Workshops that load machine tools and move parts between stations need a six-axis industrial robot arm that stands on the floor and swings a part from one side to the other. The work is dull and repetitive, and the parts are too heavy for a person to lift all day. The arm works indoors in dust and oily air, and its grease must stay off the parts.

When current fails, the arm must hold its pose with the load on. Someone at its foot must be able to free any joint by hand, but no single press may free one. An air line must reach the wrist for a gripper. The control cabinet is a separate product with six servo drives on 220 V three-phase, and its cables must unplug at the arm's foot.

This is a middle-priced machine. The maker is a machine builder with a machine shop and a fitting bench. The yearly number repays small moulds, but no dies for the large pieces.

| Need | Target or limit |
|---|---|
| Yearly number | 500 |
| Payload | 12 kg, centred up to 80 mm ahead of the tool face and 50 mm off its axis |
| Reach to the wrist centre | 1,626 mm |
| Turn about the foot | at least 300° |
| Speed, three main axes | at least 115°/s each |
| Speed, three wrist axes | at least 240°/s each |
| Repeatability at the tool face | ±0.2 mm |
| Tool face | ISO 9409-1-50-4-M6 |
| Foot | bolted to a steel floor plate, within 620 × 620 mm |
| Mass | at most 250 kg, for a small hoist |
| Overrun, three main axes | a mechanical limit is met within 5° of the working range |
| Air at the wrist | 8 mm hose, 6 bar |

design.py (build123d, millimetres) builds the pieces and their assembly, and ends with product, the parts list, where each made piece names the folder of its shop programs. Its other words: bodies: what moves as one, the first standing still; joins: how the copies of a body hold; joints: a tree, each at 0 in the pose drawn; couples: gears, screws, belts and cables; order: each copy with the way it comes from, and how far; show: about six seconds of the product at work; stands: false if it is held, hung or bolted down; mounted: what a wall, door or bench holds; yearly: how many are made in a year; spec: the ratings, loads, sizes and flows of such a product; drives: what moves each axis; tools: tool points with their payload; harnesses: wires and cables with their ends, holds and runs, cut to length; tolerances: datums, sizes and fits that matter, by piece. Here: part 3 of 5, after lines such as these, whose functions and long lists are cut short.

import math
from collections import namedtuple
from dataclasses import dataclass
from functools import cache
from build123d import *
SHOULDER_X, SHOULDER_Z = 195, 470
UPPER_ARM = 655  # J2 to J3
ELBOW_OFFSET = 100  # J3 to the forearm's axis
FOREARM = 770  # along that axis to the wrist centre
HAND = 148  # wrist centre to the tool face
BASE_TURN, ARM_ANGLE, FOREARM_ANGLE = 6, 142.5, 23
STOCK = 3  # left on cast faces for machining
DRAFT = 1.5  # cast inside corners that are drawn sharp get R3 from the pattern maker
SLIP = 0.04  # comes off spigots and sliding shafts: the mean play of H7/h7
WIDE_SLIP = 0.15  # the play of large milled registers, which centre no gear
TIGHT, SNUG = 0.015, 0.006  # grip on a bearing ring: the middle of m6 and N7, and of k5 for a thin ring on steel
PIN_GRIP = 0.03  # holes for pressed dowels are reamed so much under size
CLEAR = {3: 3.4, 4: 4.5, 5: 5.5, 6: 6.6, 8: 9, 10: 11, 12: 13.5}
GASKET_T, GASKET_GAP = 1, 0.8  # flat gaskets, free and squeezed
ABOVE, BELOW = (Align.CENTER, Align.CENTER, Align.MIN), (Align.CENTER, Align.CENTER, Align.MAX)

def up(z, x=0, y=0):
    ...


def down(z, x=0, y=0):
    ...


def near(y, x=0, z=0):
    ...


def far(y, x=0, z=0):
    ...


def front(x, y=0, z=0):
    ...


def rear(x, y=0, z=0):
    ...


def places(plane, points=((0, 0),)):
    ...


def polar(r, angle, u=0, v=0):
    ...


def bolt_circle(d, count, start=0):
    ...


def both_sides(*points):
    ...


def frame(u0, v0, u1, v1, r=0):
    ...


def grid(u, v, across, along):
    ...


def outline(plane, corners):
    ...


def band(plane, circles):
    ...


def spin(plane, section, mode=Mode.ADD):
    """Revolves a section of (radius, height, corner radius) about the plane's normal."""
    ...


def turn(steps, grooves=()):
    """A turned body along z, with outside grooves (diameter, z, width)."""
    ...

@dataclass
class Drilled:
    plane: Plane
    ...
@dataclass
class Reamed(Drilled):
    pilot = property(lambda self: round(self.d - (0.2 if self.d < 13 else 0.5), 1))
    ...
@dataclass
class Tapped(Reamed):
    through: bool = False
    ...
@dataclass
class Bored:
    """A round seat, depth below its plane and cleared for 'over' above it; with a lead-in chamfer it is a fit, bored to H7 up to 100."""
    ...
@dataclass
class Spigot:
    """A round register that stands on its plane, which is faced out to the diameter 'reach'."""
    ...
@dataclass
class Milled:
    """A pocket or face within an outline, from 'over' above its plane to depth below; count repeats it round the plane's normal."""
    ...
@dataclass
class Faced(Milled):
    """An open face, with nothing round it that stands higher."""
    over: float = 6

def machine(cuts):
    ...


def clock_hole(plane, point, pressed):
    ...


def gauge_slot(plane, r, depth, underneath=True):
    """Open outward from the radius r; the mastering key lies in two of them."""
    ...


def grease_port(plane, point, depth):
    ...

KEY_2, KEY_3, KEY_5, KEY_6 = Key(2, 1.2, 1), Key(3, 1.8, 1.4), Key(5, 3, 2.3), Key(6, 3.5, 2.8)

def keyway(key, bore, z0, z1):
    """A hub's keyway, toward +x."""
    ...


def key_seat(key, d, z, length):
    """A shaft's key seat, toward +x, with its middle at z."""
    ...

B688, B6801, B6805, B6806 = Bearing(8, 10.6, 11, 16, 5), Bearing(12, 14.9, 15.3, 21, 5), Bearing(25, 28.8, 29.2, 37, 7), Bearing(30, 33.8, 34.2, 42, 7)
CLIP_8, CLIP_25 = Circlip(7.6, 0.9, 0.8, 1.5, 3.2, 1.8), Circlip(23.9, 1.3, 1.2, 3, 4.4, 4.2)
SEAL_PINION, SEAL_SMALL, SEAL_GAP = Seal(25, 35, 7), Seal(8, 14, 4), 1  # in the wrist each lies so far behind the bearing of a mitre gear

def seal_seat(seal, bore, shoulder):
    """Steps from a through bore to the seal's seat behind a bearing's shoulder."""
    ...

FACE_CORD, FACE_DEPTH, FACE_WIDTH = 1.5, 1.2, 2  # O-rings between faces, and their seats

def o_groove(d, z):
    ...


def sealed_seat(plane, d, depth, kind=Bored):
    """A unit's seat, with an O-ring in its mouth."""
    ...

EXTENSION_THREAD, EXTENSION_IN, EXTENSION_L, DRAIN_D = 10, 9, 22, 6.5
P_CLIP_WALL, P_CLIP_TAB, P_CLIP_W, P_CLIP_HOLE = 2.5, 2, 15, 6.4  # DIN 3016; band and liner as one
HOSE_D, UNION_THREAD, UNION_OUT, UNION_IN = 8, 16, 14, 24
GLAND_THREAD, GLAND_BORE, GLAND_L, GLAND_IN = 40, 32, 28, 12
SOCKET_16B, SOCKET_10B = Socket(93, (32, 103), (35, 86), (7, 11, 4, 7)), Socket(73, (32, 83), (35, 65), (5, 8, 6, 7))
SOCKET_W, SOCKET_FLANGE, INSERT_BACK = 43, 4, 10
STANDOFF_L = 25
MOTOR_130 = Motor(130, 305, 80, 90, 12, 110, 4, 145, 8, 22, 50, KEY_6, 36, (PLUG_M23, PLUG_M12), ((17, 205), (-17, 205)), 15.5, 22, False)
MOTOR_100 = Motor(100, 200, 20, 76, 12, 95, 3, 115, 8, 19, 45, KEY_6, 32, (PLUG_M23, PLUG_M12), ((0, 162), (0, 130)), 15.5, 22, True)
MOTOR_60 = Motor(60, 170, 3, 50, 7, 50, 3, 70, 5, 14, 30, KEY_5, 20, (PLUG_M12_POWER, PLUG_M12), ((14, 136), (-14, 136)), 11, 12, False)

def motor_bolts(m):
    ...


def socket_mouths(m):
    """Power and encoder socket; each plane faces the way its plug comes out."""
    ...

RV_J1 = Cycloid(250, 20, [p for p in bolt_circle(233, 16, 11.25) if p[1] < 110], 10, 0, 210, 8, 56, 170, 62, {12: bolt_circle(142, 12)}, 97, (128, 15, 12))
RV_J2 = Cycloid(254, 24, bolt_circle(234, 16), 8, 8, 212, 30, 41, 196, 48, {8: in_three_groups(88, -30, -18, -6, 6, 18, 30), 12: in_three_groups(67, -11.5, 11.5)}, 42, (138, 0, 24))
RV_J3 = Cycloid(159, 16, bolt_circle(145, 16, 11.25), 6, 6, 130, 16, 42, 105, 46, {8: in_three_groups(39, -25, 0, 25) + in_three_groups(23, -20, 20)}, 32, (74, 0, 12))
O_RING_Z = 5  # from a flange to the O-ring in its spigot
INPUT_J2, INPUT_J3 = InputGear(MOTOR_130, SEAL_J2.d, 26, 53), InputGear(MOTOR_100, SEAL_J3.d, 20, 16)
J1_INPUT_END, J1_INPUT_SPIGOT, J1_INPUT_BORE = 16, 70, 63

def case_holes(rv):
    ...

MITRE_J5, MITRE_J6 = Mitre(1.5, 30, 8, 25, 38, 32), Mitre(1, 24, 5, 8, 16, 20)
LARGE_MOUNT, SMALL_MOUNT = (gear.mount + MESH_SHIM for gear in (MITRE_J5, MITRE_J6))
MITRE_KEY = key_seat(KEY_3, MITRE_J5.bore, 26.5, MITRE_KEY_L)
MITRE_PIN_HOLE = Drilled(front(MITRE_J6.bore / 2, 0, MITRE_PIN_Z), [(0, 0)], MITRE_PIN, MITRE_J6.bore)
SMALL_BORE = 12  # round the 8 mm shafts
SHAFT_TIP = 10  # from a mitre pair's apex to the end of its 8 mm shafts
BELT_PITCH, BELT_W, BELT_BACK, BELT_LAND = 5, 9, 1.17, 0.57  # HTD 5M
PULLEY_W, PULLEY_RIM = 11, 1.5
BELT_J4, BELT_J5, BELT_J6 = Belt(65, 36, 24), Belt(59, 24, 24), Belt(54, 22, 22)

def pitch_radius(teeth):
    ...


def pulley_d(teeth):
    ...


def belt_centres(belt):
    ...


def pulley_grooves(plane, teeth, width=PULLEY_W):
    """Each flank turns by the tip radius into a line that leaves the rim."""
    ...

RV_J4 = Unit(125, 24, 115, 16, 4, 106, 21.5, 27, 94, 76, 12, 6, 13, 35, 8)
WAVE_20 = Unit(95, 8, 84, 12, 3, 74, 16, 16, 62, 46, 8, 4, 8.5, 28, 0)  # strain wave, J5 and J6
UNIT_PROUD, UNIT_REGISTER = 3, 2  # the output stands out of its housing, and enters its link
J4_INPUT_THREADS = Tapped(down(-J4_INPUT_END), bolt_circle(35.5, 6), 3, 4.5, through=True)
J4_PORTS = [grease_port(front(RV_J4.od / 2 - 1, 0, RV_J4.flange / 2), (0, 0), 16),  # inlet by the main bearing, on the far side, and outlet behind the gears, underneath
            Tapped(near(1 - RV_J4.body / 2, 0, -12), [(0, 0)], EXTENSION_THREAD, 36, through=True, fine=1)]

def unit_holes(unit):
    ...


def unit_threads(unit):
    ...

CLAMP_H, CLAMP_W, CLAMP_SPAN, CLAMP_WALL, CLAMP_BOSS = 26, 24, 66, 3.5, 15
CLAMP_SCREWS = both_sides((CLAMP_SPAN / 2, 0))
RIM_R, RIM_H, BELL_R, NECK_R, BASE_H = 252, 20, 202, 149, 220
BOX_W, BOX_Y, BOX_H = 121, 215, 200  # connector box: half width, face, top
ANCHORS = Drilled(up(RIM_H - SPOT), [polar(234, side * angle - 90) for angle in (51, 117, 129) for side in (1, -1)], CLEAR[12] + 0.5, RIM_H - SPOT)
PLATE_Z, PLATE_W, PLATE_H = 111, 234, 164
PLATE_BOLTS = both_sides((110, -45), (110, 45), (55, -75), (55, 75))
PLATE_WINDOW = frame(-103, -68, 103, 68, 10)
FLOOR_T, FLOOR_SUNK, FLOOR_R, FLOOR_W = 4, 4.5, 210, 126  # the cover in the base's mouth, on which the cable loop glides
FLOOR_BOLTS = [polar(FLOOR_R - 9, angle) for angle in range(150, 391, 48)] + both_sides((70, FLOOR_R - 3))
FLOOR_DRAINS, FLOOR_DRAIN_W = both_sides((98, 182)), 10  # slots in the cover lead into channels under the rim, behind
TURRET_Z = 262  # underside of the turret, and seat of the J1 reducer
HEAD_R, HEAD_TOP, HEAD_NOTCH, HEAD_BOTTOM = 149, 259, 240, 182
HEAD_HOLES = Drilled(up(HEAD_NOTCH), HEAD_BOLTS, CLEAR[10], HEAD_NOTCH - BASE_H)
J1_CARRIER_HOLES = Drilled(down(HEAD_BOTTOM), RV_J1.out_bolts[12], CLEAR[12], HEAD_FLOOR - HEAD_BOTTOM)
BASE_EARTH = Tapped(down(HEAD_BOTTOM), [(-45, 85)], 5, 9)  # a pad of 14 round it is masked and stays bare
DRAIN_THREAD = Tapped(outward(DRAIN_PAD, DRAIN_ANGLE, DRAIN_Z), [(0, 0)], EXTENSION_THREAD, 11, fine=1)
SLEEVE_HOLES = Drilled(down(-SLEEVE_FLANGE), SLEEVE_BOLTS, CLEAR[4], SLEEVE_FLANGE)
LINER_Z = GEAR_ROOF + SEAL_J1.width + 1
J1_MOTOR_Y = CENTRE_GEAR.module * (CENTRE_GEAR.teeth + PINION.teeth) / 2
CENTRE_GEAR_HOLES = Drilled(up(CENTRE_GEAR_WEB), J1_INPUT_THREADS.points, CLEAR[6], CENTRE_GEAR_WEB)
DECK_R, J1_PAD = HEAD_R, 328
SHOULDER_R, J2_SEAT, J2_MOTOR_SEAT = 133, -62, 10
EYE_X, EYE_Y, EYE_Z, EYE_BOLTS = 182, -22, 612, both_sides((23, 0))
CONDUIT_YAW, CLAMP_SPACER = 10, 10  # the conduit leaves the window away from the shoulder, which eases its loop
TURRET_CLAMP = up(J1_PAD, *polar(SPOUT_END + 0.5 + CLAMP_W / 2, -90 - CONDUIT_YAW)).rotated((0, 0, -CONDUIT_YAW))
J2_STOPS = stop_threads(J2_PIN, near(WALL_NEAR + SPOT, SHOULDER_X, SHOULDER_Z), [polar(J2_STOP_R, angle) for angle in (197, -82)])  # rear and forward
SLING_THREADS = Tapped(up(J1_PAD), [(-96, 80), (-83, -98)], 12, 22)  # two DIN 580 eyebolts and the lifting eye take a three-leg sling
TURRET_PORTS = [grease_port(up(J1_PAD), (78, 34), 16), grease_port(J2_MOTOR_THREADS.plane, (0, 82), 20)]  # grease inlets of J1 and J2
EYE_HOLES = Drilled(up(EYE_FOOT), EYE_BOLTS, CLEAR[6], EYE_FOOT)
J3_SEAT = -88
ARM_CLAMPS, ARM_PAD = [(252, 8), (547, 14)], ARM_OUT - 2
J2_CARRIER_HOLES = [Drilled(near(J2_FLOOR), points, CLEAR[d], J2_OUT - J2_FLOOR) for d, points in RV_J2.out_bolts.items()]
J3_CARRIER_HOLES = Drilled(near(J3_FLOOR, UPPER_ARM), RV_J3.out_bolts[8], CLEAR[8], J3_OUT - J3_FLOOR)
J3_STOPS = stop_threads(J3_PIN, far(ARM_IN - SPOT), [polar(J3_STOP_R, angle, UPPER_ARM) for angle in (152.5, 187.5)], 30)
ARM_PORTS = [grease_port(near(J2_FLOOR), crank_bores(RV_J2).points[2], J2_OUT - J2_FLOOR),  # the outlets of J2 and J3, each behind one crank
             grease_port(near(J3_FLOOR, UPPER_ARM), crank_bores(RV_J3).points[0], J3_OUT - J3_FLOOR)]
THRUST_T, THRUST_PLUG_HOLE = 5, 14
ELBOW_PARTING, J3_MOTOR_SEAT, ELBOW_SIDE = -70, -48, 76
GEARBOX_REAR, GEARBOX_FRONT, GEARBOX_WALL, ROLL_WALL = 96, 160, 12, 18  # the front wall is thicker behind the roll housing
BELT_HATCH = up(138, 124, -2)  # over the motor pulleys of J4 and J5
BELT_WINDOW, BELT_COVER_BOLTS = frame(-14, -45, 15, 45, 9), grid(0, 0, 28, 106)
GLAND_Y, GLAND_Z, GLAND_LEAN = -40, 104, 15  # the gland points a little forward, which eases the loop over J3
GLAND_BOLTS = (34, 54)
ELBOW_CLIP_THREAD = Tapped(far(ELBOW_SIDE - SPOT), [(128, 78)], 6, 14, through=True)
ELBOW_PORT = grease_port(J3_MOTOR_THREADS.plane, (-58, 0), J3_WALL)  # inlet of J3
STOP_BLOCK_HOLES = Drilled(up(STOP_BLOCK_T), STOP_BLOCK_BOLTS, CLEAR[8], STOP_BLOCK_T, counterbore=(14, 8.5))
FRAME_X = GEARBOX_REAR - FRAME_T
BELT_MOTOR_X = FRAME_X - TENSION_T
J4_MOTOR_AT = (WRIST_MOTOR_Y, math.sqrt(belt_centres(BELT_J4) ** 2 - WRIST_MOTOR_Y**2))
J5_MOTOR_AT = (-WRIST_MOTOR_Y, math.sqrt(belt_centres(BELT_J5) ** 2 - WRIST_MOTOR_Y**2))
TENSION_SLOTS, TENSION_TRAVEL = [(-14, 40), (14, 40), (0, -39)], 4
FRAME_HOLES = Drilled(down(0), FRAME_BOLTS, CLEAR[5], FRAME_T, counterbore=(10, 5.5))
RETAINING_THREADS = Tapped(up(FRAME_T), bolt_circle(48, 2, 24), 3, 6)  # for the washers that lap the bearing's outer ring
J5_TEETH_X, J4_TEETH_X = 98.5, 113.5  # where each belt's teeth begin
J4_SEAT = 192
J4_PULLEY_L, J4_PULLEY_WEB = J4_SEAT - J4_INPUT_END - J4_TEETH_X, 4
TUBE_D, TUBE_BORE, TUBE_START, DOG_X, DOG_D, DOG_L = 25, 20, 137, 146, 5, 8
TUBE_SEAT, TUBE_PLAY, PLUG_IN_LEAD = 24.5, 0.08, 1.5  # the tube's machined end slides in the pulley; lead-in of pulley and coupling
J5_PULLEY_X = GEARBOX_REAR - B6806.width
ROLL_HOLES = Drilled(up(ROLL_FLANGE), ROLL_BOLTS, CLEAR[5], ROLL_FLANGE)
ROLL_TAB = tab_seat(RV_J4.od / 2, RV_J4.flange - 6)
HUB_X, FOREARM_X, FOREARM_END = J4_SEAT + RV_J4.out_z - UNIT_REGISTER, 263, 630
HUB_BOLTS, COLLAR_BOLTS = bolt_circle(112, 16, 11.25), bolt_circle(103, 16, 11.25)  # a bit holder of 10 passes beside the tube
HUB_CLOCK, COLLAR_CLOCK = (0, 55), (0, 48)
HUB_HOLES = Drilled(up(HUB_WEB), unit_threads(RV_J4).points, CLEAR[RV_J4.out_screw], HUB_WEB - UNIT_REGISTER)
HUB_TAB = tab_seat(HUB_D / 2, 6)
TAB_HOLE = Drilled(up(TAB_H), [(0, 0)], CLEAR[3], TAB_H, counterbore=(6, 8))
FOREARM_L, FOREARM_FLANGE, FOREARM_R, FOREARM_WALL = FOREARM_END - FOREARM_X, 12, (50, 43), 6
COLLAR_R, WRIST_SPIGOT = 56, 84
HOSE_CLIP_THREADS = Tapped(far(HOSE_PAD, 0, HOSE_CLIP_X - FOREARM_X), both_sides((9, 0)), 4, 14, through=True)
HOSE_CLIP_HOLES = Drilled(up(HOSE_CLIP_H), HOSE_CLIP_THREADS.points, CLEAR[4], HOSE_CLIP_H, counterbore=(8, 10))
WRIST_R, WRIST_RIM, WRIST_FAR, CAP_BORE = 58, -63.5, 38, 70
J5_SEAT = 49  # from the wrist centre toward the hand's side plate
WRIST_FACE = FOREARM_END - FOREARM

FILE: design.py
WRIST_END = WRIST_FACE - 4
J5_GAUGE_R, J6_GAUGE_R = 53, 45  # floors of the slots that line up at the zeros of J5 and J6
CARTRIDGE_D, CARTRIDGE_BOLTS, CAP_BOLTS = 50, bolt_circle(62, 4, 45), bolt_circle(84, 6)
WRIST_CUTS = [
    Faced(near(WRIST_RIM), frame(-70, -70, 70, 70)),
    Bored(near(WRIST_RIM), WAVE_20.od + 2, -WRIST_RIM - J5_SEAT),
    *sealed_seat(near(-J5_SEAT), WAVE_20.body, WAVE_20.depth + 2),
    Tapped(near(-J5_SEAT), unit_holes(WAVE_20).points, 3, 9),
    Bored(far(WRIST_FAR), 116, 0, over=STOCK + 1),
    Bored(far(WRIST_FAR), CAP_BORE, 12, lead=1),
    Tapped(far(WRIST_FAR), CAP_BOLTS, 4, 6.6),
    Faced(rear(WRIST_END), frame(-60, -60, 60, 60)),
    Spigot(rear(WRIST_FACE), WRIST_SPIGOT - WIDE_SLIP, WRIST_FACE - WRIST_END, 120),
    Bored(rear(WRIST_END), CARTRIDGE_D, 100, lead=1),
    Tapped(rear(WRIST_FACE), COLLAR_BOLTS, 4, 10),
    Tapped(rear(WRIST_END), CARTRIDGE_BOLTS, 4, 8),
    clock_hole(rear(WRIST_FACE), COLLAR_CLOCK, True),
    gauge_slot(near(WRIST_RIM), J5_GAUGE_R, 4),
]


@cache
def wrist_housing_skin():
    with BuildPart() as housing:
        spin(far(0), [(0, WRIST_RIM - 3.6), (43, WRIST_RIM - 3.6), (WRIST_R, WRIST_RIM - 2), (WRIST_R, WRIST_FAR + 1, 14), (30, WRIST_FAR + 3.7), (0, WRIST_FAR + 3.7)])
        spin(front(0), [(0, WRIST_END - 3.9), (20, WRIST_END - 3.9), (44, WRIST_END - 1.7), (44.5, WRIST_FACE - 3), (COLLAR_R, WRIST_FACE - 2), (COLLAR_R, -120, 4), (43, -111, 8), (35, -90, 30), (34, -40), (0, -40)])
        fillet(housing.edges(Select.NEW), 3)
        spin(down(-30, -95), [(0, 0), (11, 0), (9, 12, 3), (0, 12)])  # boss under the neck
    return housing.part


@cache
def wrist_housing_cores():
    with BuildPart() as core:
        spin(far(0), [(0, -90), (45, -88), (45, -J5_SEAT - 3), (34, -J5_SEAT - 2.5), (34, -34), (WRIST_R - 7, -30, 5), (WRIST_R - 7, 26.5, 6), (32, 27), (32, 60), (0, 62)])
        spin(front(0), [(0, WRIST_END - 32), (22, WRIST_END - 30), (22, -30), (0, -30)])
    return [core.part]


def make_wrist_housing():
    with BuildPart() as housing:
        add(wrist_housing_skin())
        add(wrist_housing_cores(), mode=Mode.SUBTRACT)
        machine(WRIST_CUTS)
    return housing.part


CAP_T, CAP_SPIGOT = 6, 9
CAP_STEPS = [(0, -CAP_SPIGOT), (CAP_BORE - SLIP, -CAP_SPIGOT, 1), (CAP_BORE - SLIP, 0), (96, 0), (96, CAP_T, 1.5), (0, CAP_T)]
CAP_GROOVES = [o_groove(CAP_BORE, -O_RING_Z)]
CAP_HOLES = Drilled(up(CAP_T), CAP_BOLTS, CLEAR[4], CAP_T)
CAP_PORTS = [grease_port(up(CAP_T), p, CAP_T + CAP_SPIGOT) for p in both_sides((18, -18))]
CAP_THREADS = Tapped(up(CAP_T), [(-16, 7), (-16, 19)], 4, 7.5)
CAP_CUTS = [CAP_HOLES, *CAP_PORTS, CAP_THREADS]


def make_wrist_cap():
    with BuildPart() as cap:
        turn(CAP_STEPS, CAP_GROOVES)
        machine(CAP_CUTS)
    return cap.part


# ---------------------------------------------------------------- wrist drive: z runs back from the wrist centre
J5_SHAFT_D, LARGE_SEAT, SMALL_SEAT = B6805.bore + SNUG, B6805.od, B688.od - TIGHT
# The bearing behind each small mitre gear is pressed on to its shaft on the bench. Its outer ring then slides into a seat with retaining compound, so that no force passes the balls.
BONDED_SEAT = B688.od + 0.02
CARTRIDGE_NOSE, CARTRIDGE_END = LARGE_MOUNT + 1.5, 6 - WRIST_END
# The front bearing locates the pinion. The rear one's outer ring slides in its seat on a wave spring of 90 N, which takes up the 0.05 that the cartridge grows when warm.
CARTRIDGE_BORE, PRELOAD_H = 32, 2
PRELOAD_Z = CARTRIDGE_END - B6805.width - PRELOAD_H
CARTRIDGE_STEPS = [(LARGE_SEAT, CARTRIDGE_NOSE), (CARTRIDGE_D - SLIP, CARTRIDGE_NOSE, 1), (CARTRIDGE_D - SLIP, -WRIST_END), (70, -WRIST_END), (70, CARTRIDGE_END), (LARGE_SEAT, CARTRIDGE_END),
                   (LARGE_SEAT, PRELOAD_Z), (CARTRIDGE_BORE, PRELOAD_Z, 0), *seal_seat(SEAL_PINION, CARTRIDGE_BORE, CARTRIDGE_NOSE + B6805.width), (LARGE_SEAT, CARTRIDGE_NOSE + B6805.width)]
CARTRIDGE_RING_Z = -WRIST_END - 3 * O_RING_Z
CARTRIDGE_GROOVES = [o_groove(CARTRIDGE_D, CARTRIDGE_RING_Z)]
CARTRIDGE_HOLES = Drilled(up(CARTRIDGE_END), CARTRIDGE_BOLTS, CLEAR[4], CARTRIDGE_END + WRIST_END)


def make_pinion_cartridge():
    with BuildPart() as cartridge:
        turn(CARTRIDGE_STEPS, CARTRIDGE_GROOVES)
        CARTRIDGE_HOLES.cut()
    return cartridge.part


SHIM_T = 1  # under a circlip; picked from 0.5 to 1.5 in steps of 0.05, to leave the small shafts 0.05 to 0.1 of end play when cold
TAIL_START, TAIL_END, TUBE_PIN_Z = 156, 186, 168
J5_SHAFT_STEPS = [(BONDED_SEAT, SMALL_MOUNT), (MITRE_J5.bore, SMALL_MOUNT), (MITRE_J5.bore, LARGE_MOUNT), (28.6, LARGE_MOUNT, 0), (28.6, CARTRIDGE_NOSE, 0), (J5_SHAFT_D, CARTRIDGE_NOSE), (J5_SHAFT_D, TAIL_START),
                  (TUBE_BORE - SLIP, TAIL_START), (TUBE_BORE - SLIP, TAIL_END), (SMALL_SEAT, TAIL_END), (SMALL_SEAT, TAIL_END - B688.width), (SMALL_BORE, TAIL_END - B688.width),
                  *seal_seat(SEAL_SMALL, SMALL_BORE, SMALL_MOUNT + B688.width), (BONDED_SEAT, SMALL_MOUNT + B688.width)]
PINION_SEAL_Z = CARTRIDGE_NOSE + B6805.width + SEAL_GAP + SEAL_PINION.width
J5_SHAFT_RELIEF = (B6805.bore - 0.4, PINION_SEAL_Z + 3, CARTRIDGE_END - B6805.width - PINION_SEAL_Z - 3)  # between the seal's track and the rear seat
J5_SHAFT_GROOVES = [(CLIP_25.groove, CARTRIDGE_END + SHIM_T, CLIP_25.slot), J5_SHAFT_RELIEF]
TUBE_PIN_HOLES = [Reamed(plane, [(0, TUBE_PIN_Z)], DOG_D - PIN_GRIP, DOG_L) for plane in (front(TUBE_D / 2), rear(-TUBE_D / 2))]


def make_j5_pinion_shaft():
    with BuildPart() as shaft:
        turn(J5_SHAFT_STEPS, J5_SHAFT_GROOVES)
        machine([MITRE_KEY, *TUBE_PIN_HOLES])
    return shaft.part


TUBE_END, TUBE_WALL = FOREARM - TUBE_START, 3
TUBE_JOURNAL, DOG_SLOT_END, DOG_SLOT_W, DOG_MOUTH = 22, FOREARM - DOG_X - 5, DOG_D + 0.06, 9
STEADY_BORE, STEADY_L, STEADY_Z = 16, 10, DOG_SLOT_END - 12  # a bush in the tube keeps the J6 shaft within 0.5 of the axis until the coupling takes it; in running it is clear
TUBE_ENDS = [Bored(down(TAIL_START), TUBE_BORE, TAIL_END - TAIL_START + 2, lead=0.5), Bored(up(TUBE_END), TUBE_BORE, TUBE_END - STEADY_Z, lead=0.5),
             Spigot(up(TUBE_END - TUBE_JOURNAL), TUBE_SEAT - TUBE_PLAY, TUBE_JOURNAL, TUBE_D + 12, lead=1)]
DOG_SLOT_SIDE = [(DOG_SLOT_W / 2, DOG_SLOT_END, 2), (DOG_SLOT_W / 2, TUBE_END - 4), (DOG_MOUTH / 2, TUBE_END), (DOG_MOUTH / 2, TUBE_END + 6)]  # flared, to find the pins
DOG_SLOTS = [Milled(plane, [*DOG_SLOT_SIDE, *((-u, *rest) for u, *rest in DOG_SLOT_SIDE[::-1])], 4) for plane in (front(TUBE_D / 2), rear(-TUBE_D / 2))]


def make_j5_drive_tube():
    with BuildPart() as tube:
        with BuildSketch(up(TAIL_START)):
            Circle(TUBE_D / 2)
            Circle(TUBE_D / 2 - TUBE_WALL, mode=Mode.SUBTRACT)
        extrude(amount=TUBE_END - TAIL_START)
        machine([*TUBE_ENDS, *DOG_SLOTS, *TUBE_PIN_HOLES])
    return tube.part


J6_TAIL_END, J6_JOINT, J6_PIN_Z, J6_PIN = 212, 192, 202, 3
J6_PINION_STEPS = [(0, SHAFT_TIP), (B688.bore, SHAFT_TIP), (B688.bore, J6_TAIL_END), (0, J6_TAIL_END)]
J6_PINION_GROOVES = [(CLIP_8.groove, TAIL_END + SHIM_T, CLIP_8.slot)]
J6_PINION_HOLES = [MITRE_PIN_HOLE, Drilled(front(B688.bore / 2, 0, J6_PIN_Z), [(0, 0)], J6_PIN, B688.bore)]


def make_j6_pinion_shaft():
    with BuildPart() as shaft:
        turn(J6_PINION_STEPS, J6_PINION_GROOVES)
        machine(J6_PINION_HOLES)
    return shaft.part


J6_SHAFT_D, J6_SHAFT_END, J6_KEY_L = 15, FOREARM - FRAME_X - MOTOR_60.shaft_l - 1.5, 12
J6_JOURNAL_D, J6_JOURNAL, J6_NOSE, J6_PIN_L = MOTOR_60.shaft - SLIP, 23, 2, 14  # the nose centres it before the key arrives; the motor is turned until the key enters
J6_SHAFT_SEAT = Spigot(up(J6_SHAFT_END - J6_JOURNAL), J6_JOURNAL_D, J6_JOURNAL, J6_SHAFT_D + 12, lead=J6_NOSE)
J6_SHAFT_KEY = key_seat(KEY_5, MOTOR_60.shaft, J6_SHAFT_END - 13, J6_KEY_L)
J6_SHAFT_HOLES = [Reamed(down(J6_JOINT), [(0, 0)], B688.bore + 0.02, J6_TAIL_END - J6_JOINT + 1, through=False, countersink=9), Drilled(front(J6_SHAFT_D / 2, 0, J6_PIN_Z), [(0, 0)], J6_PIN, J6_SHAFT_D)]


def make_j6_drive_shaft():
    with BuildPart() as shaft:
        with Locations((0, 0, J6_JOINT)):
            Cylinder(J6_SHAFT_D / 2, J6_SHAFT_END - J6_JOINT, align=ABOVE)
        machine([J6_SHAFT_SEAT, J6_SHAFT_KEY, *J6_SHAFT_HOLES])
    return shaft.part


# ---------------------------------------------------------------- hand: the origin is the wrist centre, parted on z = 0
BELT_SLACK, IDLER_PUSH, IDLER_THROW = 0.5, 4.4, 2  # an idler on an eccentric post takes up the belt's slack
CROSS_X = belt_centres(BELT_J6) - BELT_SLACK / 2  # second cross shaft
IDLER_AT = (40, pitch_radius(BELT_J6.driven) + BELT_BACK + B6801.od / 2 - IDLER_PUSH)
J6_SEAT, HAND_R, HAND_RING_R, HAND_BACK = 120, 52, 54.5, 62.5
HAND_FRONT = J6_SEAT + WAVE_20.out_z - UNIT_PROUD
PLATE_IN, PLATE_OUT = -J5_SEAT - WAVE_20.out_z, -74
HAND_OUTLINE = [(0, 0, 61), (104, -25, 8), (106, 0, 8), (104, 43, 8), (0, 0, 61), (-38, 53.5, 7)]
COVER_BOLTS, COVER_SUNK = [polar(56, angle) for angle in range(160, 321, 20)], [(46, 44), (96, 40)]
SLEEVE_D, SLEEVE_RIM, SLEEVE_RIM_T, CROSS_BOLTS = 28, 46, 4, bolt_circle(37, 3)
HAND_HOLES = Drilled(near(PLATE_OUT), unit_threads(WAVE_20).points, CLEAR[4], PLATE_IN - PLATE_OUT, counterbore=(8, 4.5))
HAND_PORTS = [grease_port(far(46), (94, z), 34) for z in (-9, 9)]  # inlet and outlet of the J6 mitre pair

HAND_CUTS = [
    Bored(far(PLATE_IN + UNIT_REGISTER), 76, 0, over=STOCK + 2),
    Bored(far(PLATE_IN + UNIT_REGISTER), WAVE_20.out_d, UNIT_REGISTER, lead=0.5),
    Milled(HAND_PORTS[0].plane, frame(76, -34, 102, 34, 6), over=8), *HAND_PORTS,
    gauge_slot(far(PLATE_IN), J5_GAUGE_R, 3),
    Faced(near(PLATE_OUT), frame(-70, -70, 120, 70)),
    Bored(near(PLATE_OUT), SMALL_SEAT, B688.width, lead=0.3),
    Bored(near(PLATE_OUT, CROSS_X), SLEEVE_RIM + 0.5, SLEEVE_RIM_T),
    Bored(near(PLATE_OUT + SLEEVE_RIM_T, CROSS_X), SLEEVE_D, 64, lead=0.5),
    Drilled(near(PLATE_OUT + B688.width), [(0, 0)], 13, PLATE_IN - PLATE_OUT - B688.width),
    HAND_HOLES,
    Tapped(near(PLATE_OUT + SLEEVE_RIM_T, CROSS_X), CROSS_BOLTS, 3, 7),
    Tapped(near(PLATE_OUT), COVER_BOLTS + COVER_SUNK, 3, PLATE_IN - PLATE_OUT, through=True),
    Tapped(near(PLATE_OUT, *IDLER_AT), [(IDLER_THROW, 0)], 4, PLATE_IN - PLATE_OUT, through=True),
    Faced(front(HAND_FRONT), frame(-60, -60, 60, 60)),
    Bored(front(HAND_FRONT), WAVE_20.od + 2, HAND_FRONT - J6_SEAT),
    *sealed_seat(front(J6_SEAT), WAVE_20.body, WAVE_20.depth + 1),
    Bored(front(J6_SEAT), 38, J6_SEAT - CROSS_X + 10),  # room for the mitre pair
    Tapped(front(J6_SEAT), unit_holes(WAVE_20).points, 3, 9),
    gauge_slot(front(HAND_FRONT), J6_GAUGE_R, 4, underneath=False),
]


@cache
def hand_skin():
    with BuildPart() as hand:
        extrude(band(near(PLATE_IN + 1), HAND_OUTLINE), 16)
        extrude(outline(front(-70), [(PLATE_IN, 0), (PLATE_IN - 1.3, 65), (PLATE_OUT - 2, 65), (PLATE_OUT - 3.3, 0), (PLATE_OUT - 2, -65), (PLATE_IN - 1.3, -65)]), 200, mode=Mode.INTERSECT)
        spin(far(PLATE_IN), [(0, -3), (36, -3), (36, 3.6), (0, 6.8)])
        spin(front(0), [(0, HAND_BACK - 1.3), (24, HAND_BACK + 0.8, 6), (HAND_R, 90, 16), (HAND_R, 114.5, 3), (HAND_RING_R, 117, 2), (HAND_RING_R, HAND_FRONT + 2), (43, HAND_FRONT + 3), (0, HAND_FRONT + 3)])
        with BuildPart() as bridge:
            extrude(outline(up(0), frame(HAND_BACK - 0.3, PLATE_OUT + 1, 112, -14, 6)), 34, taper=DRAFT, both=True)
            fillet(bridge.edges().group_by(Axis.Z)[0] + bridge.edges().group_by(Axis.Z)[-1], 4)
        spin(down(-20, 86, -58), [(0, 0), (14, 0), (12, 46, 5), (0, 46)])  # boss under the bridge
    return hand.part


@cache
def hand_cores():
    with BuildPart() as core:
        spin(front(0), [(0, 74), (15, 74, 4), (16, 106), (34, 106, 4), (34.5, J6_SEAT + 3), (45, J6_SEAT + 3, 3), (46, 185), (0, 187)])
    return [core.part]


def make_hand():
    with BuildPart() as hand:
        add(hand_skin())
        add(hand_cores(), mode=Mode.SUBTRACT)
        machine(HAND_CUTS)
    return hand.part


COVER_FLANGE, COVER_H, COVER_WALL = 6, 21, 4
COVER_CROWN = [(0, 0, 51), (50, -34, -9), (101, -20, 8), (101, 41, 8), (0, 0, 59), (-37, 51.5, 7)]
COVER_ROOM = [(0, 0, 46), (50, -34, -14), (CROSS_X, 0, 23), (CROSS_X, 14, 18)]
COVER_HOLES = [Drilled(up(COVER_FLANGE - 0.5), COVER_BOLTS, CLEAR[3], COVER_FLANGE - 0.5), Drilled(up(COVER_H), COVER_SUNK, CLEAR[3], COVER_H, counterbore=(6.5, COVER_H - COVER_FLANGE + 0.5))]
COVER_CUTS = [Faced(down(0), frame(-70, -70, 120, 70)), Drilled(up(COVER_FLANGE), COVER_BOLTS, CLEAR[3], COVER_FLANGE, counterbore=(6.5, 0.5)), COVER_HOLES[1]]


@cache
def hand_cover_skin():
    with BuildPart() as cover:
        extrude(band(up(COVER_FLANGE - 1), COVER_CROWN), COVER_H - COVER_FLANGE + 1, taper=3)
        fillet(cover.edges().group_by(Axis.Z)[-1], 4)
        extrude(band(up(-2), HAND_OUTLINE), COVER_FLANGE + 2, taper=2)
    return cover.part


@cache
def hand_cover_cores():
    with BuildPart() as core:
        extrude(band(up(-2), COVER_ROOM), COVER_H - COVER_WALL + 2, taper=2)
        fillet(core.edges().group_by(Axis.Z)[-1], 3)
        extrude(band(down(-2), COVER_ROOM), 15, taper=5)
    return [core.part]


def make_hand_cover():
    with BuildPart() as cover:
        add(hand_cover_skin())
        add(hand_cover_cores(), mode=Mode.SUBTRACT)
        machine(COVER_CUTS)
    return cover.part


# the cross shafts and their sleeve: z runs from the mitre pair's apex to the hand's side plate
CROSS_L, HAND_PULLEY_L = -PLATE_OUT, 13
CROSS_CLIP = CROSS_L + HAND_PULLEY_L + SHIM_T
CROSS_SLEEVE_STEPS = [(BONDED_SEAT, SMALL_MOUNT), (SLEEVE_D - SLIP, SMALL_MOUNT), (SLEEVE_D - SLIP, CROSS_L - SLEEVE_RIM_T), (SLEEVE_RIM, CROSS_L - SLEEVE_RIM_T), (SLEEVE_RIM, CROSS_L, 0), (SMALL_SEAT, CROSS_L),
                      (SMALL_SEAT, CROSS_L - B688.width), (SMALL_BORE, CROSS_L - B688.width, 0), *seal_seat(SEAL_SMALL, SMALL_BORE, SMALL_MOUNT + B688.width), (BONDED_SEAT, SMALL_MOUNT + B688.width)]
CROSS_RING_Z = CROSS_L - SLEEVE_RIM_T - 3 * O_RING_Z
CROSS_SLEEVE_GROOVES = [o_groove(SLEEVE_D, CROSS_RING_Z)]
CROSS_SLEEVE_HOLES = Drilled(up(CROSS_L), CROSS_BOLTS, CLEAR[3], SLEEVE_RIM_T, countersink=6.8)
CROSS_SHAFT_STEPS = [(0, SHAFT_TIP), (B688.bore, SHAFT_TIP), (B688.bore, CROSS_CLIP + 2.5), (0, CROSS_CLIP + 2.5)]
CROSS_SHAFT_GROOVES = [(CLIP_8.groove, CROSS_CLIP, CLIP_8.slot)]
CROSS_KEY_L = 8
CROSS_KEY = key_seat(KEY_2, B688.bore, CROSS_L + HAND_PULLEY_L / 2, CROSS_KEY_L)
HAND_PULLEY_STEPS = [(B688.bore, 0, 0.3), (B688.inner, 0), (B688.inner, 0.7), (39, 0.7), (39, 1.9), (pulley_d(BELT_J6.driven), 1.9), (pulley_d(BELT_J6.driven), HAND_PULLEY_L - 0.7), (B688.inner, HAND_PULLEY_L - 0.7), (B688.inner, HAND_PULLEY_L), (B688.bore, HAND_PULLEY_L, 0.3)]
HAND_PULLEY_GROOVES = pulley_grooves(up(HAND_PULLEY_L - 0.7), BELT_J6.driven, HAND_PULLEY_L - 2.6)


def make_cross_sleeve():
    with BuildPart() as sleeve:
        turn(CROSS_SLEEVE_STEPS, CROSS_SLEEVE_GROOVES)
        CROSS_SLEEVE_HOLES.cut()
    return sleeve.part


@cache
def make_cross_shaft():
    with BuildPart() as shaft:
        turn(CROSS_SHAFT_STEPS, CROSS_SHAFT_GROOVES)
        machine([CROSS_KEY, MITRE_PIN_HOLE])
    return shaft.part


@cache
def make_hand_pulley():
    with BuildPart() as pulley:
        turn(HAND_PULLEY_STEPS)
        keyway(KEY_2, B688.bore, 0, HAND_PULLEY_L)
        HAND_PULLEY_GROOVES.cut()
    return pulley.part


IDLER_SPACER, IDLER_H = 1.5, 14
IDLER_TOP = IDLER_SPACER + 2 * B6801.width
IDLER_STEPS = [(0, 0.5), (B6801.bore - SLIP, 0.5, 0.3), (B6801.bore - SLIP, IDLER_TOP), (B6801.inner, IDLER_TOP, 0), (B6801.inner, IDLER_H, 0.3), (0, IDLER_H)]
IDLER_HOLE = Drilled(up(IDLER_H), [(IDLER_THROW, 0)], CLEAR[4], IDLER_H, countersink=9)
IDLER_CUTS = [Milled(up(IDLER_H), frame(-12, 6.5, 12, 20), IDLER_H - IDLER_TOP + 0.2, count=2), IDLER_HOLE]  # a 13 mm spanner turns it


def make_idler_post():
    with BuildPart() as post:
        turn(IDLER_STEPS)
        machine(IDLER_CUTS)
    return post.part


FLANGE_D, FLANGE_T = 100, HAND - HAND_FRONT - 1
TOOL_REGISTER, TOOL_REGISTER_H = 63, 6  # tools centre on it or in the recess
FLANGE_RIM = FLANGE_T - TOOL_REGISTER_H
FLANGE_STEPS = [(0, UNIT_REGISTER), (WAVE_20.out_d, UNIT_REGISTER), (WAVE_20.out_d, 0), (FLANGE_D, 0), (FLANGE_D, FLANGE_RIM, 1.5), (TOOL_REGISTER, FLANGE_RIM), (TOOL_REGISTER, FLANGE_T),
                (31.5, FLANGE_T), (31.5, FLANGE_T - 6), (0, FLANGE_T - 6)]
FLANGE_HOLES = Drilled(up(FLANGE_T), unit_threads(WAVE_20).points, CLEAR[4], FLANGE_T - UNIT_REGISTER, counterbore=(7.5, 7))
FLANGE_CUTS = [FLANGE_HOLES, Tapped(up(FLANGE_T), bolt_circle(50, 4, 45), 6, FLANGE_T - UNIT_REGISTER, through=True), Reamed(up(FLANGE_T), [(0, 25)], 6, FLANGE_T - UNIT_REGISTER),
               gauge_slot(down(0), J6_GAUGE_R, 4, underneath=False)]


def make_tool_flange():
    with BuildPart() as flange:
        turn(FLANGE_STEPS)
        machine(FLANGE_CUTS)
    return flange.part


# ---------------------------------------------------------------- sheet metal, gaskets and keys
SHEET_T, BEND_R, PLATE_T, HATCH_T = 4, 4, 5, 3  # brackets, connector plate, battery cover
BEND = SHEET_T + BEND_R
POWER_AT, SIGNAL_AT = (-79, 8), (79, 18)  # sockets X1 and X2
SOCKETS = [(SOCKET_16B, POWER_AT), (SOCKET_10B, SIGNAL_AT)]
BOARD_AT, BOARD_W, BOARD_H, BOARD_T = (0, -4), 96, 120, 2
BOARD_BOLTS = grid(0, 0, BOARD_W - 10, BOARD_H - 10)
CELLS = [(0, 34), (0, 15)]
BUTTONS, ENABLE_BUTTON = [(18 * (k % 3) - 27, -15 - 18 * (k // 3)) for k in range(6)], (28, -24)
KEYS = [*BUTTONS, ENABLE_BUTTON]
HATCH, HATCH_COVER, HATCH_BOLTS = (80, 88), (102, 100), grid(0, 0, 91, 70)
AIR_INLET, EARTH_AT, BASE_BRACKET_AT = (79, -50), (-25, 61), (-74, -38)  # a pad of 14 round the earth screw is masked and stays bare
BASE_BRACKET_BOLTS = both_sides((12, -20))


def about(centre, points):
    return [(centre[0] + u, centre[1] + v) for u, v in points]


SOCKET_THREADS = Tapped(down(0), [p for socket, at in SOCKETS for p in grid(*at, *socket.holes)], 4, PLATE_T, through=True)
HATCH_THREADS = Tapped(down(0), about(BOARD_AT, HATCH_BOLTS), 4, PLATE_T, through=True)
BOARD_POSTS = about(BOARD_AT, BOARD_BOLTS)
PLATE_HOLES = [SOCKET_THREADS, HATCH_THREADS, Tapped(down(0), [EARTH_AT, *about(BASE_BRACKET_AT, BASE_BRACKET_BOLTS)], 5, PLATE_T, through=True), Drilled(down(0), BOARD_POSTS, CLEAR[3], PLATE_T)]


def pierced(shape, bolts, d, window=None):
    with BuildSketch() as blank:
        add(shape)
        with Locations(*bolts):
            Circle(d / 2, mode=Mode.SUBTRACT)
        if window:
            add(window, mode=Mode.SUBTRACT)
    return blank.face()


def centred(width, height, r):
    return outline(up(0), frame(-width / 2, -height / 2, width / 2, height / 2, r))


def flat_piece(blank, thickness):
    with BuildPart() as piece:
        extrude(blank, thickness)
    return piece.part


def connector_plate_blank():
    with BuildSketch() as blank:
        add(pierced(centred(PLATE_W, PLATE_H, 8), PLATE_BOLTS, 6))
        for socket, at in SOCKETS:
            with Locations(at):
                RectangleRounded(*socket.cut, 2, mode=Mode.SUBTRACT)
        with Locations(BOARD_AT):
            RectangleRounded(*HATCH, 5, mode=Mode.SUBTRACT)
        with Locations(AIR_INLET):
            Circle(UNION_THREAD / 2 + 0.25, mode=Mode.SUBTRACT)
    return blank.face()


def make_connector_plate():
    """Its outside is z = 0."""
    with BuildPart() as plate:
        extrude(connector_plate_blank(), PLATE_T)
        machine(PLATE_HOLES)
    return plate.part


def plate_gasket_blank():
    return pierced(centred(PLATE_W, PLATE_H, 8), PLATE_BOLTS, 6, outline(up(0), PLATE_WINDOW))


def make_plate_gasket():
    return flat_piece(plate_gasket_blank(), GASKET_T)


MAT_T, MAT_GAP, MAT_WEB = 2, 1.7, 0.6  # free, squeezed, and round each key
KEY_D, KEY_WELL, SWITCH_H = 8, 14, 13
KEY_STEM = PLATE_T + STANDOFF_L - SWITCH_H - 0.3


def battery_cover_blank():
    """The keys lie sunk in it, so that nothing presses them by chance."""
    return pierced(pierced(centred(*HATCH_COVER, 5), HATCH_BOLTS, CLEAR[4]), KEYS, KEY_WELL)


def make_battery_cover():
    return flat_piece(battery_cover_blank(), HATCH_T)


def make_key_mat():
    """Gasket of the battery cover, with the sealed keys of the brake release; it lies on z = 0, and its stems reach down to the switches."""
    with BuildPart() as mat:
        extrude(pierced(centred(*HATCH_COVER, 5), HATCH_BOLTS, CLEAR[4]), MAT_T)
        for key in KEYS:
            spin(up(MAT_WEB, *key), [(0, 0), (KEY_WELL / 2 - 0.5, 0), (KEY_WELL / 2, MAT_T - MAT_WEB), (0, MAT_T - MAT_WEB)], Mode.SUBTRACT)
            spin(up(0, *key), [(0, -KEY_STEM), (KEY_D / 2 - 1, -KEY_STEM), (KEY_D / 2, 0), (KEY_D / 2, MAT_WEB), (KEY_D / 2 - 0.2, MAT_GAP + HATCH_T - 0.5, 1), (0, MAT_GAP + HATCH_T - 0.5)])
    return mat.part


BELT_COVER = (42, 120)


def belt_cover_blank(window=None):
    return pierced(centred(*BELT_COVER, 5), BELT_COVER_BOLTS, CLEAR[4], window)


def make_belt_cover():
    return flat_piece(belt_cover_blank(), HATCH_T)


def belt_gasket_blank():
    return belt_cover_blank(outline(up(0), BELT_WINDOW))


def make_belt_gasket():
    return flat_piece(belt_gasket_blank(), GASKET_T)


def hand_gasket_blank():
    return pierced(band(up(0), HAND_OUTLINE), COVER_BOLTS + COVER_SUNK, CLEAR[3], band(up(0), COVER_ROOM))


def make_hand_gasket():
    return flat_piece(hand_gasket_blank(), GASKET_T)


FLOOR_HOLES = Drilled(up(FLOOR_T), FLOOR_BOLTS, CLEAR[4], FLOOR_T, countersink=9)


def base_cover_blank():
    with BuildSketch() as blank:
        Circle(FLOOR_R)
        add(outline(up(0), frame(-FLOOR_W, 100, FLOOR_W, FLOOR_R + 6, 10)))
        for x, y in FLOOR_DRAINS:
            add(outline(up(0), frame(x - FLOOR_DRAIN_W / 2, y, x + FLOOR_DRAIN_W / 2, RIM_R, 4)), mode=Mode.SUBTRACT)
    return blank.face()


def make_base_cover():
    with BuildPart() as cover:
        extrude(base_cover_blank(), FLOOR_T)
        FLOOR_HOLES.cut()
    return cover.part


def make_encoder_board():
    with BuildPart() as board:
        with BuildSketch():
            Rectangle(BOARD_W, BOARD_H)
            with Locations(*BOARD_BOLTS, *(p for cell in CELLS for p in about(cell, [(-23.24, 6), (23.24, -6)]))):  # Keystone 2460 cell holders
                Circle(1.6, mode=Mode.SUBTRACT)
        extrude(amount=BOARD_T)
    return board.part


# An angle's foot lies on z = 0 toward -y, and its leg stands on y = 0 toward +z; both are measured from the outer corner.
Angle = namedtuple("Angle", "span foot foot_holes leg leg_holes lean", defaults=[0])
GLAND_REACH, OUTLET_REACH, BASE_CLIP_AT, TURRET_CLIP_AT = 38, 24, (14, 165), (-76, 41)
GLAND_BRACKET = Angle((-14, 14), [(-14, -64, 4), (14, -64, 4)], [(0, -v, 6) for v in GLAND_BOLTS],
                      [(14, 10), (33, 14, 16), (33, GLAND_REACH + 33, 33), (-33, GLAND_REACH + 33, 33), (-33, 14, 16), (-14, 10)], [(0, GLAND_REACH, GLAND_THREAD + 0.5)], GLAND_LEAN)
OUTLET_BRACKET = Angle((-14, 14), [(-14, -26, 4), (14, -26, 4)], [(-6, -18, CLEAR[4]), (6, -18, CLEAR[4])], [(14, OUTLET_REACH + 14, 14), (-14, OUTLET_REACH + 14, 14)], [(0, OUTLET_REACH, UNION_THREAD + 0.5)])
BASE_BRACKET = Angle((-22, 22), [(-22, -28, 4), (22, -28, 4)], [(*p, 6) for p in BASE_BRACKET_BOLTS], [(22, BASE_CLIP_AT[1] + 12, 5), (-22, BASE_CLIP_AT[1] + 12, 5)], [(*BASE_CLIP_AT, CLEAR[6])])
TURRET_BRACKET = Angle((-18, 18), [(-18, -27, 4), (18, -27, 4)], [(-8, -19, 6), (8, -19, 6)], [(18, 51, 12), (-100, 51, 4), (-100, 31, 4), (-60, 30, 10), (-18, 18, 6)], [(*TURRET_CLIP_AT, CLEAR[6])])


def leg_place(angle):
    """Leans the upright leg over the foot."""
    return Pos(0, -BEND, BEND) * Rot(angle.lean, 0, 0) * Pos(0, BEND, -BEND)


def bent_angle(angle):
    x0, x1 = angle.span
    with BuildPart() as bracket:
        extrude(outline(up(0), [(x0, -BEND), *angle.foot, (x1, -BEND)]), SHEET_T)
        with BuildPart(mode=Mode.PRIVATE) as leg:
            extrude(outline(near(0), [(x1, BEND), *angle.leg, (x0, BEND)]), SHEET_T)
            machine([Drilled(far(0), [(u, v)], d, SHEET_T) for u, v, d in angle.leg_holes])
        add(leg.part.moved(leg_place(angle)))
        revolve(outline(near(-BEND), frame(x0, 0, x1, SHEET_T)), Axis((0, -BEND, BEND), (1, 0, 0)), 90 + angle.lean)
        machine([Drilled(up(SHEET_T), [(u, v)], d, SHEET_T) for u, v, d in angle.foot_holes])
    return bracket.part


def make_gland_bracket():
    return bent_angle(GLAND_BRACKET)


def make_outlet_bracket():
    return bent_angle(OUTLET_BRACKET)


def make_base_bracket():
    return bent_angle(BASE_BRACKET)


def make_turret_bracket():
    return bent_angle(TURRET_BRACKET)


# ---------------------------------------------------------------- where the pieces sit
ANCHOR_L = 35
TURRET = Pos(0, 0, ANCHOR_L - ANCHORS.depth)  # the anchor screws reach so far into the floor plate
BASE = TURRET * Rot(0, 0, BASE_TURN)
ARM = TURRET * Pos(SHOULDER_X, 0, SHOULDER_Z) * Rot(0, -ARM_ANGLE, 0)
ELBOW = ARM * Pos(UPPER_ARM, 0, 0) * Rot(0, ARM_ANGLE - FOREARM_ANGLE, 0) * Pos(0, 0, ELBOW_OFFSET)
WRIST = ELBOW * Pos(FOREARM, 0, 0)


def seat(link, plane, angle=0):
    return link * plane.location * Rot(0, 0, angle)


def along(place, *heights):
    return [place * Pos(0, 0, z) for z in heights]


def within(place, spots):
    return [place * spot for spot in spots]


def heads(place, *features, lift=0):
    return [place * head for feature in features for head in feature.heads(lift)]


PLATE = seat(BASE, near(BOX_Y + GASKET_GAP + PLATE_T, 0, PLATE_Z))
KEY_MAT = seat(PLATE, down(0, *BOARD_AT))
POWER_SOCKET, SIGNAL_SOCKET = within(PLATE, places(down(0), [POWER_AT, SIGNAL_AT]))
FLOOR = seat(BASE, down(FLOOR_SUNK))
BOARD = seat(PLATE, down(PLATE_T + STANDOFF_L + BOARD_T, *BOARD_AT))
BASE_ANGLE = seat(PLATE, up(PLATE_T, *BASE_BRACKET_AT))
BASE_CLIP = seat(BASE_ANGLE, far(0, *BASE_CLIP_AT), -15)
J1_UNIT = seat(TURRET, down(TURRET_Z))
J1_GEAR = seat(TURRET, up(TURRET_Z + J1_INPUT_END))
LINER = seat(TURRET, up(LINER_Z))
J1_MOTOR = seat(TURRET, down(J1_PAD, 0, J1_MOTOR_Y), 180)
TURRET_ANGLE = seat(TURRET, up(J1_PAD, -92, 28), 180)
TURRET_CLIP = seat(TURRET_ANGLE, far(0, *TURRET_CLIP_AT))
EYE = seat(TURRET, up(EYE_Z, EYE_X, EYE_Y))
J2_UNIT = seat(TURRET, near(J2_SEAT, SHOULDER_X, SHOULDER_Z))
J2_MOTOR = seat(TURRET, near(J2_MOTOR_SEAT, SHOULDER_X, SHOULDER_Z), 90)
CLAMPS = [seat(TURRET, TURRET_CLAMP.offset(CLAMP_SPACER + CLAMP_H)), *[seat(ARM, near(ARM_PAD - CLAMP_H, *p), -90) for p in ARM_CLAMPS]]
J3_UNIT = seat(ELBOW, near(J3_SEAT, 0, -ELBOW_OFFSET))
J3_MOTOR = seat(ELBOW, near(J3_MOTOR_SEAT, 0, -ELBOW_OFFSET), -90)
GLAND_ANGLE = seat(ELBOW, front(GEARBOX_FRONT, GLAND_Y, GLAND_Z), 90)
GLAND = seat(GLAND_ANGLE * leg_place(GLAND_BRACKET), far(0, 0, GLAND_REACH), 90)
ELBOW_CLIP = heads(ELBOW, ELBOW_CLIP_THREAD)[0] * Rot(0, 0, 90)
FRAME = seat(ELBOW, front(FRAME_X))
BELT_GASKET = seat(ELBOW, BELT_HATCH)
TENSION_PLATES = [seat(ELBOW, front(BELT_MOTOR_X, *p)) for p in (J4_MOTOR_AT, J5_MOTOR_AT)]
J4_MOTOR, J5_MOTOR, J6_MOTOR = WRIST_MOTORS = [TENSION_PLATES[0] * Rot(0, 0, -90), TENSION_PLATES[1] * Rot(0, 0, 90), FRAME * Rot(0, 0, -90)]
J6_ROTOR = FRAME * Rot(0, 0, 180)
MOTORS = [(J1_MOTOR, MOTOR_130), (J2_MOTOR, MOTOR_130), (J3_MOTOR, MOTOR_100), *[(place, MOTOR_60) for place in WRIST_MOTORS]]
POWER_PLUGS, ENCODER_PLUGS = ([seat(place, socket_mouths(m)[k]) for place, m in MOTORS] for k in (0, 1))
ROLL, J4_UNIT, J4_PULLEY, J5_PULLEY, HUB, TUBE = (seat(ELBOW, front(x)) for x in (GEARBOX_FRONT, J4_SEAT, J4_TEETH_X, J5_PULLEY_X, HUB_X, FOREARM_X))
HOSE_CLIP = seat(TUBE, HOSE_CLIP_THREADS.plane)
PINIONS = seat(WRIST, rear(0))
CAP = seat(WRIST, far(WRIST_FAR))
OUTLET_ANGLE = seat(CAP, up(CAP_T, 2, 13), -90)
UNIONS = [seat(PLATE, down(0, *AIR_INLET)), seat(OUTLET_ANGLE, far(0, 0, OUTLET_REACH))]
J5_UNIT, J6_UNIT = seat(WRIST, near(-J5_SEAT)), seat(WRIST, front(J6_SEAT))
J5_INPUT, J6_INPUT = seat(WRIST, near(0), 180 / MITRE_J5.teeth), seat(WRIST, front(CROSS_X))
CROSS_A, CROSS_B = CROSS_SHAFTS = [seat(WRIST, near(0, x), 180 / MITRE_J6.teeth) for x in (0, CROSS_X)]
CROSS_SLEEVE = seat(WRIST, near(0, CROSS_X))
SIDE_PLATE, COVER = along(seat(WRIST, near(PLATE_OUT)), 0, GASKET_GAP)
FLANGE = seat(WRIST, front(HAND - FLANGE_T))
SMALL_MITRES = [PINIONS, CROSS_A, CROSS_B, J6_INPUT]
SMALL_BEARINGS = along(PINIONS, SMALL_MOUNT, TAIL_END - B688.width) + [p for shaft in CROSS_SHAFTS for p in along(shaft, SMALL_MOUNT, CROSS_L - B688.width)]
PINION_BEARINGS = along(PINIONS, CARTRIDGE_NOSE, CARTRIDGE_END - B6805.width)
IDLER = seat(SIDE_PLATE, up(0, *IDLER_AT))
IDLER_BEARINGS = along(IDLER, IDLER_SPACER, IDLER_SPACER + B6801.width)
EARTHS = [seat(PLATE, up(PLATE_T, *EARTH_AT)), *heads(BASE, BASE_EARTH)]
CLIPS = [BASE_CLIP, TURRET_CLIP, ELBOW_CLIP]
DRAINS = heads(BASE, DRAIN_THREAD, lift=1) + heads(J4_UNIT, J4_PORTS[1], lift=1)
PORTS = heads(TURRET, *TURRET_PORTS) + along(DRAINS[0], EXTENSION_L) + heads(ARM, *ARM_PORTS) + heads(ELBOW, ELBOW_PORT) + heads(CAP, *CAP_PORTS) + heads(WRIST, *HAND_PORTS) + heads(J4_UNIT, J4_PORTS[0]) + along(DRAINS[1], EXTENSION_L)
INPUT_ENDS = [seat(place, up(gear.motor.shaft_l + gear.beyond)) for place, gear in ((J2_MOTOR, INPUT_J2), (J3_MOTOR, INPUT_J3))]
FLIP = Rot(180, 0, 0)
BASE_BUNDLE, BRANCH_BUNDLE, WASHER_T, CLAMP_WASHER_T, RETAINING_WASHER_T, COPPER_T, LUG_T = 28, 20, 1, 1.6, 0.8, 1, 0.8


def raised(spots, height):
    return [spot * Pos(0, 0, height) for spot in spots]


def ring_place(link, plane):
    return seat(link, plane.offset(-FACE_DEPTH / 2))


def belt_place(teeth_x, motor_at):
    return seat(ELBOW, front(teeth_x + PULLEY_W / 2), math.degrees(math.atan2(motor_at[1], motor_at[0])))


def motor_screws(place, m):
    return within(place, places(down(-m.flange), motor_bolts(m)))


def foot_screws(place, angle, lift=WASHER_T):
    return within(place, places(up(SHEET_T + lift), [hole[:2] for hole in angle.foot_holes]))


def clamp_screws(clamps, lift=CLAMP_WASHER_T):
    return [p for clamp in clamps for p in within(clamp, places(up(CLAMP_H + lift), CLAMP_SCREWS))]


def tension_screws(lift):
    return [p for plate in TENSION_PLATES for p in within(plate, places(down(-lift), TENSION_SLOTS))]


# ISO 4762 cap screws: thread, length, places
SCREWS = {
    "Anchor screw": (12, ANCHOR_L, heads(BASE, ANCHORS)),
    "Head screw": (10, 35, heads(BASE, HEAD_HOLES)),
    "J1 carrier screw": (12, 40, heads(BASE, J1_CARRIER_HOLES)),
    "Sleeve screw": (4, 12, heads(seat(BASE, up(HEAD_BOTTOM)), SLEEVE_HOLES)),
    "Plate screw": (5, 14, within(PLATE, places(down(0), PLATE_BOLTS))),
    "Socket screw": (4, 8, heads(PLATE, SOCKET_THREADS, lift=SOCKET_FLANGE)),
    "Battery cover screw": (4, 10, heads(PLATE, HATCH_THREADS, lift=MAT_GAP + HATCH_T)),
    "Standoff screw": (3, 10, within(PLATE, places(down(0), BOARD_POSTS))),
    "Board screw": (3, 8, within(BOARD, places(down(0), BOARD_BOLTS))),
    "Earth screw": (5, 10, raised(EARTHS, 2 * WASHER_T + LUG_T)),
    "Base bracket screw": (5, 10, foot_screws(BASE_ANGLE, BASE_BRACKET)),
    "Base clip screw": (6, 16, along(BASE_CLIP, P_CLIP_TAB + CLAMP_WASHER_T)),
    "J1 case screw": (10, 35, heads(J1_UNIT, case_holes(RV_J1))),
    "Centre gear screw": (6, 20, heads(J1_GEAR, CENTRE_GEAR_HOLES)),
    "J1 motor screw": (8, 25, motor_screws(J1_MOTOR, MOTOR_130)),
    "Turret bracket screw": (5, 12, foot_screws(TURRET_ANGLE, TURRET_BRACKET)),
    "Turret clip screw": (6, 16, along(TURRET_CLIP, P_CLIP_TAB + CLAMP_WASHER_T)),
    "Eye screw": (6, 16, heads(EYE, EYE_HOLES)),
    "Blanking screw": (12, 20, heads(TURRET, SLING_THREADS)),
    "Turret clamp screw": (6, 75, clamp_screws(CLAMPS[:1])),
    "J2 case screw": (8, 30, heads(J2_UNIT, case_holes(RV_J2))),
    "J2 motor screw": (8, 25, motor_screws(J2_MOTOR, MOTOR_130)),
    "J2 input screw": (6, 65, along(INPUT_ENDS[0], COPPER_T)),
    "J2 outer screw": (8, 35, heads(ARM, J2_CARRIER_HOLES[0], lift=THRUST_T)),
    "J2 inner screw": (12, 45, heads(ARM, J2_CARRIER_HOLES[1], lift=THRUST_T)),
    "Arm clamp screw": (6, 65, clamp_screws(CLAMPS[1:])),
    "J3 carrier screw": (8, 35, heads(ARM, J3_CARRIER_HOLES, lift=THRUST_T)),
    "J3 case screw": (6, 20, heads(J3_UNIT, case_holes(RV_J3))),
    "J3 motor screw": (8, 25, motor_screws(J3_MOTOR, MOTOR_100)),
    "J3 input screw": (6, 30, along(INPUT_ENDS[1], COPPER_T)),
    "Stop block screw": (8, 20, heads(J3_UNIT, STOP_BLOCK_HOLES)),
    "Gland bracket screw": (5, 16, foot_screws(GLAND_ANGLE, GLAND_BRACKET)),
    "Elbow clip screw": (6, 12, along(ELBOW_CLIP, P_CLIP_TAB + CLAMP_WASHER_T)),
    "Frame screw": (5, 16, heads(FRAME, FRAME_HOLES)),

    "Belt cover screw": (4, 10, within(BELT_GASKET, places(up(GASKET_GAP + HATCH_T), BELT_COVER_BOLTS))),
    "Retaining screw": (3, 6, heads(FRAME, RETAINING_THREADS, lift=RETAINING_WASHER_T)),
    "Tension screw": (5, 16, tension_screws(WASHER_T)),
    "J4 motor screw": (5, 12, motor_screws(J4_MOTOR, MOTOR_60)),
    "J5 motor screw": (5, 12, motor_screws(J5_MOTOR, MOTOR_60)),
    "J6 motor screw": (5, 16, motor_screws(J6_MOTOR, MOTOR_60)),
    "Roll housing screw": (5, 20, heads(ROLL, ROLL_HOLES)),
    "J4 unit screw": (4, 25, heads(J4_UNIT, unit_holes(RV_J4))),
    "J4 pulley screw": (3, 8, heads(J4_UNIT, J4_INPUT_THREADS, lift=J4_PULLEY_WEB)),
    "Roll tab screw": (3, 16, heads(seat(J4_UNIT, ROLL_TAB[0].plane), TAB_HOLE)),
    "Hub tab screw": (3, 16, heads(seat(HUB, HUB_TAB[0].plane), TAB_HOLE)),
    "Hub screw": (6, 20, heads(HUB, HUB_HOLES)),
    "Forearm screw": (4, 20, within(TUBE, places(up(FOREARM_FLANGE), HUB_BOLTS))),
    "Collar screw": (4, 20, within(TUBE, places(down(FOREARM_L - FOREARM_FLANGE), COLLAR_BOLTS))),
    "Hose clip screw": (4, 35, heads(HOSE_CLIP, HOSE_CLIP_HOLES)),
    "Cartridge screw": (4, 12, heads(PINIONS, CARTRIDGE_HOLES)),
    "Wrist cap screw": (4, 12, heads(CAP, CAP_HOLES)),
    "Outlet bracket screw": (4, 10, foot_screws(OUTLET_ANGLE, OUTLET_BRACKET, 0)),
    "J5 unit screw": (3, 16, heads(J5_UNIT, unit_holes(WAVE_20))),
    "Hand screw": (4, 12, heads(WRIST, HAND_HOLES)),
    "Hand cover screw": (3, 12, heads(COVER, *COVER_HOLES)),
    "J6 unit screw": (3, 16, heads(J6_UNIT, unit_holes(WAVE_20))),
    "Flange screw": (4, 12, heads(FLANGE, FLANGE_HOLES)),
}

# the places of every piece that has several copies
AT = {name: spots for name, (_, _, spots) in SCREWS.items()} | {
    "J3 stop pin": heads(ARM, J3_STOPS),
    "J2 stop pin": heads(TURRET, J2_STOPS),
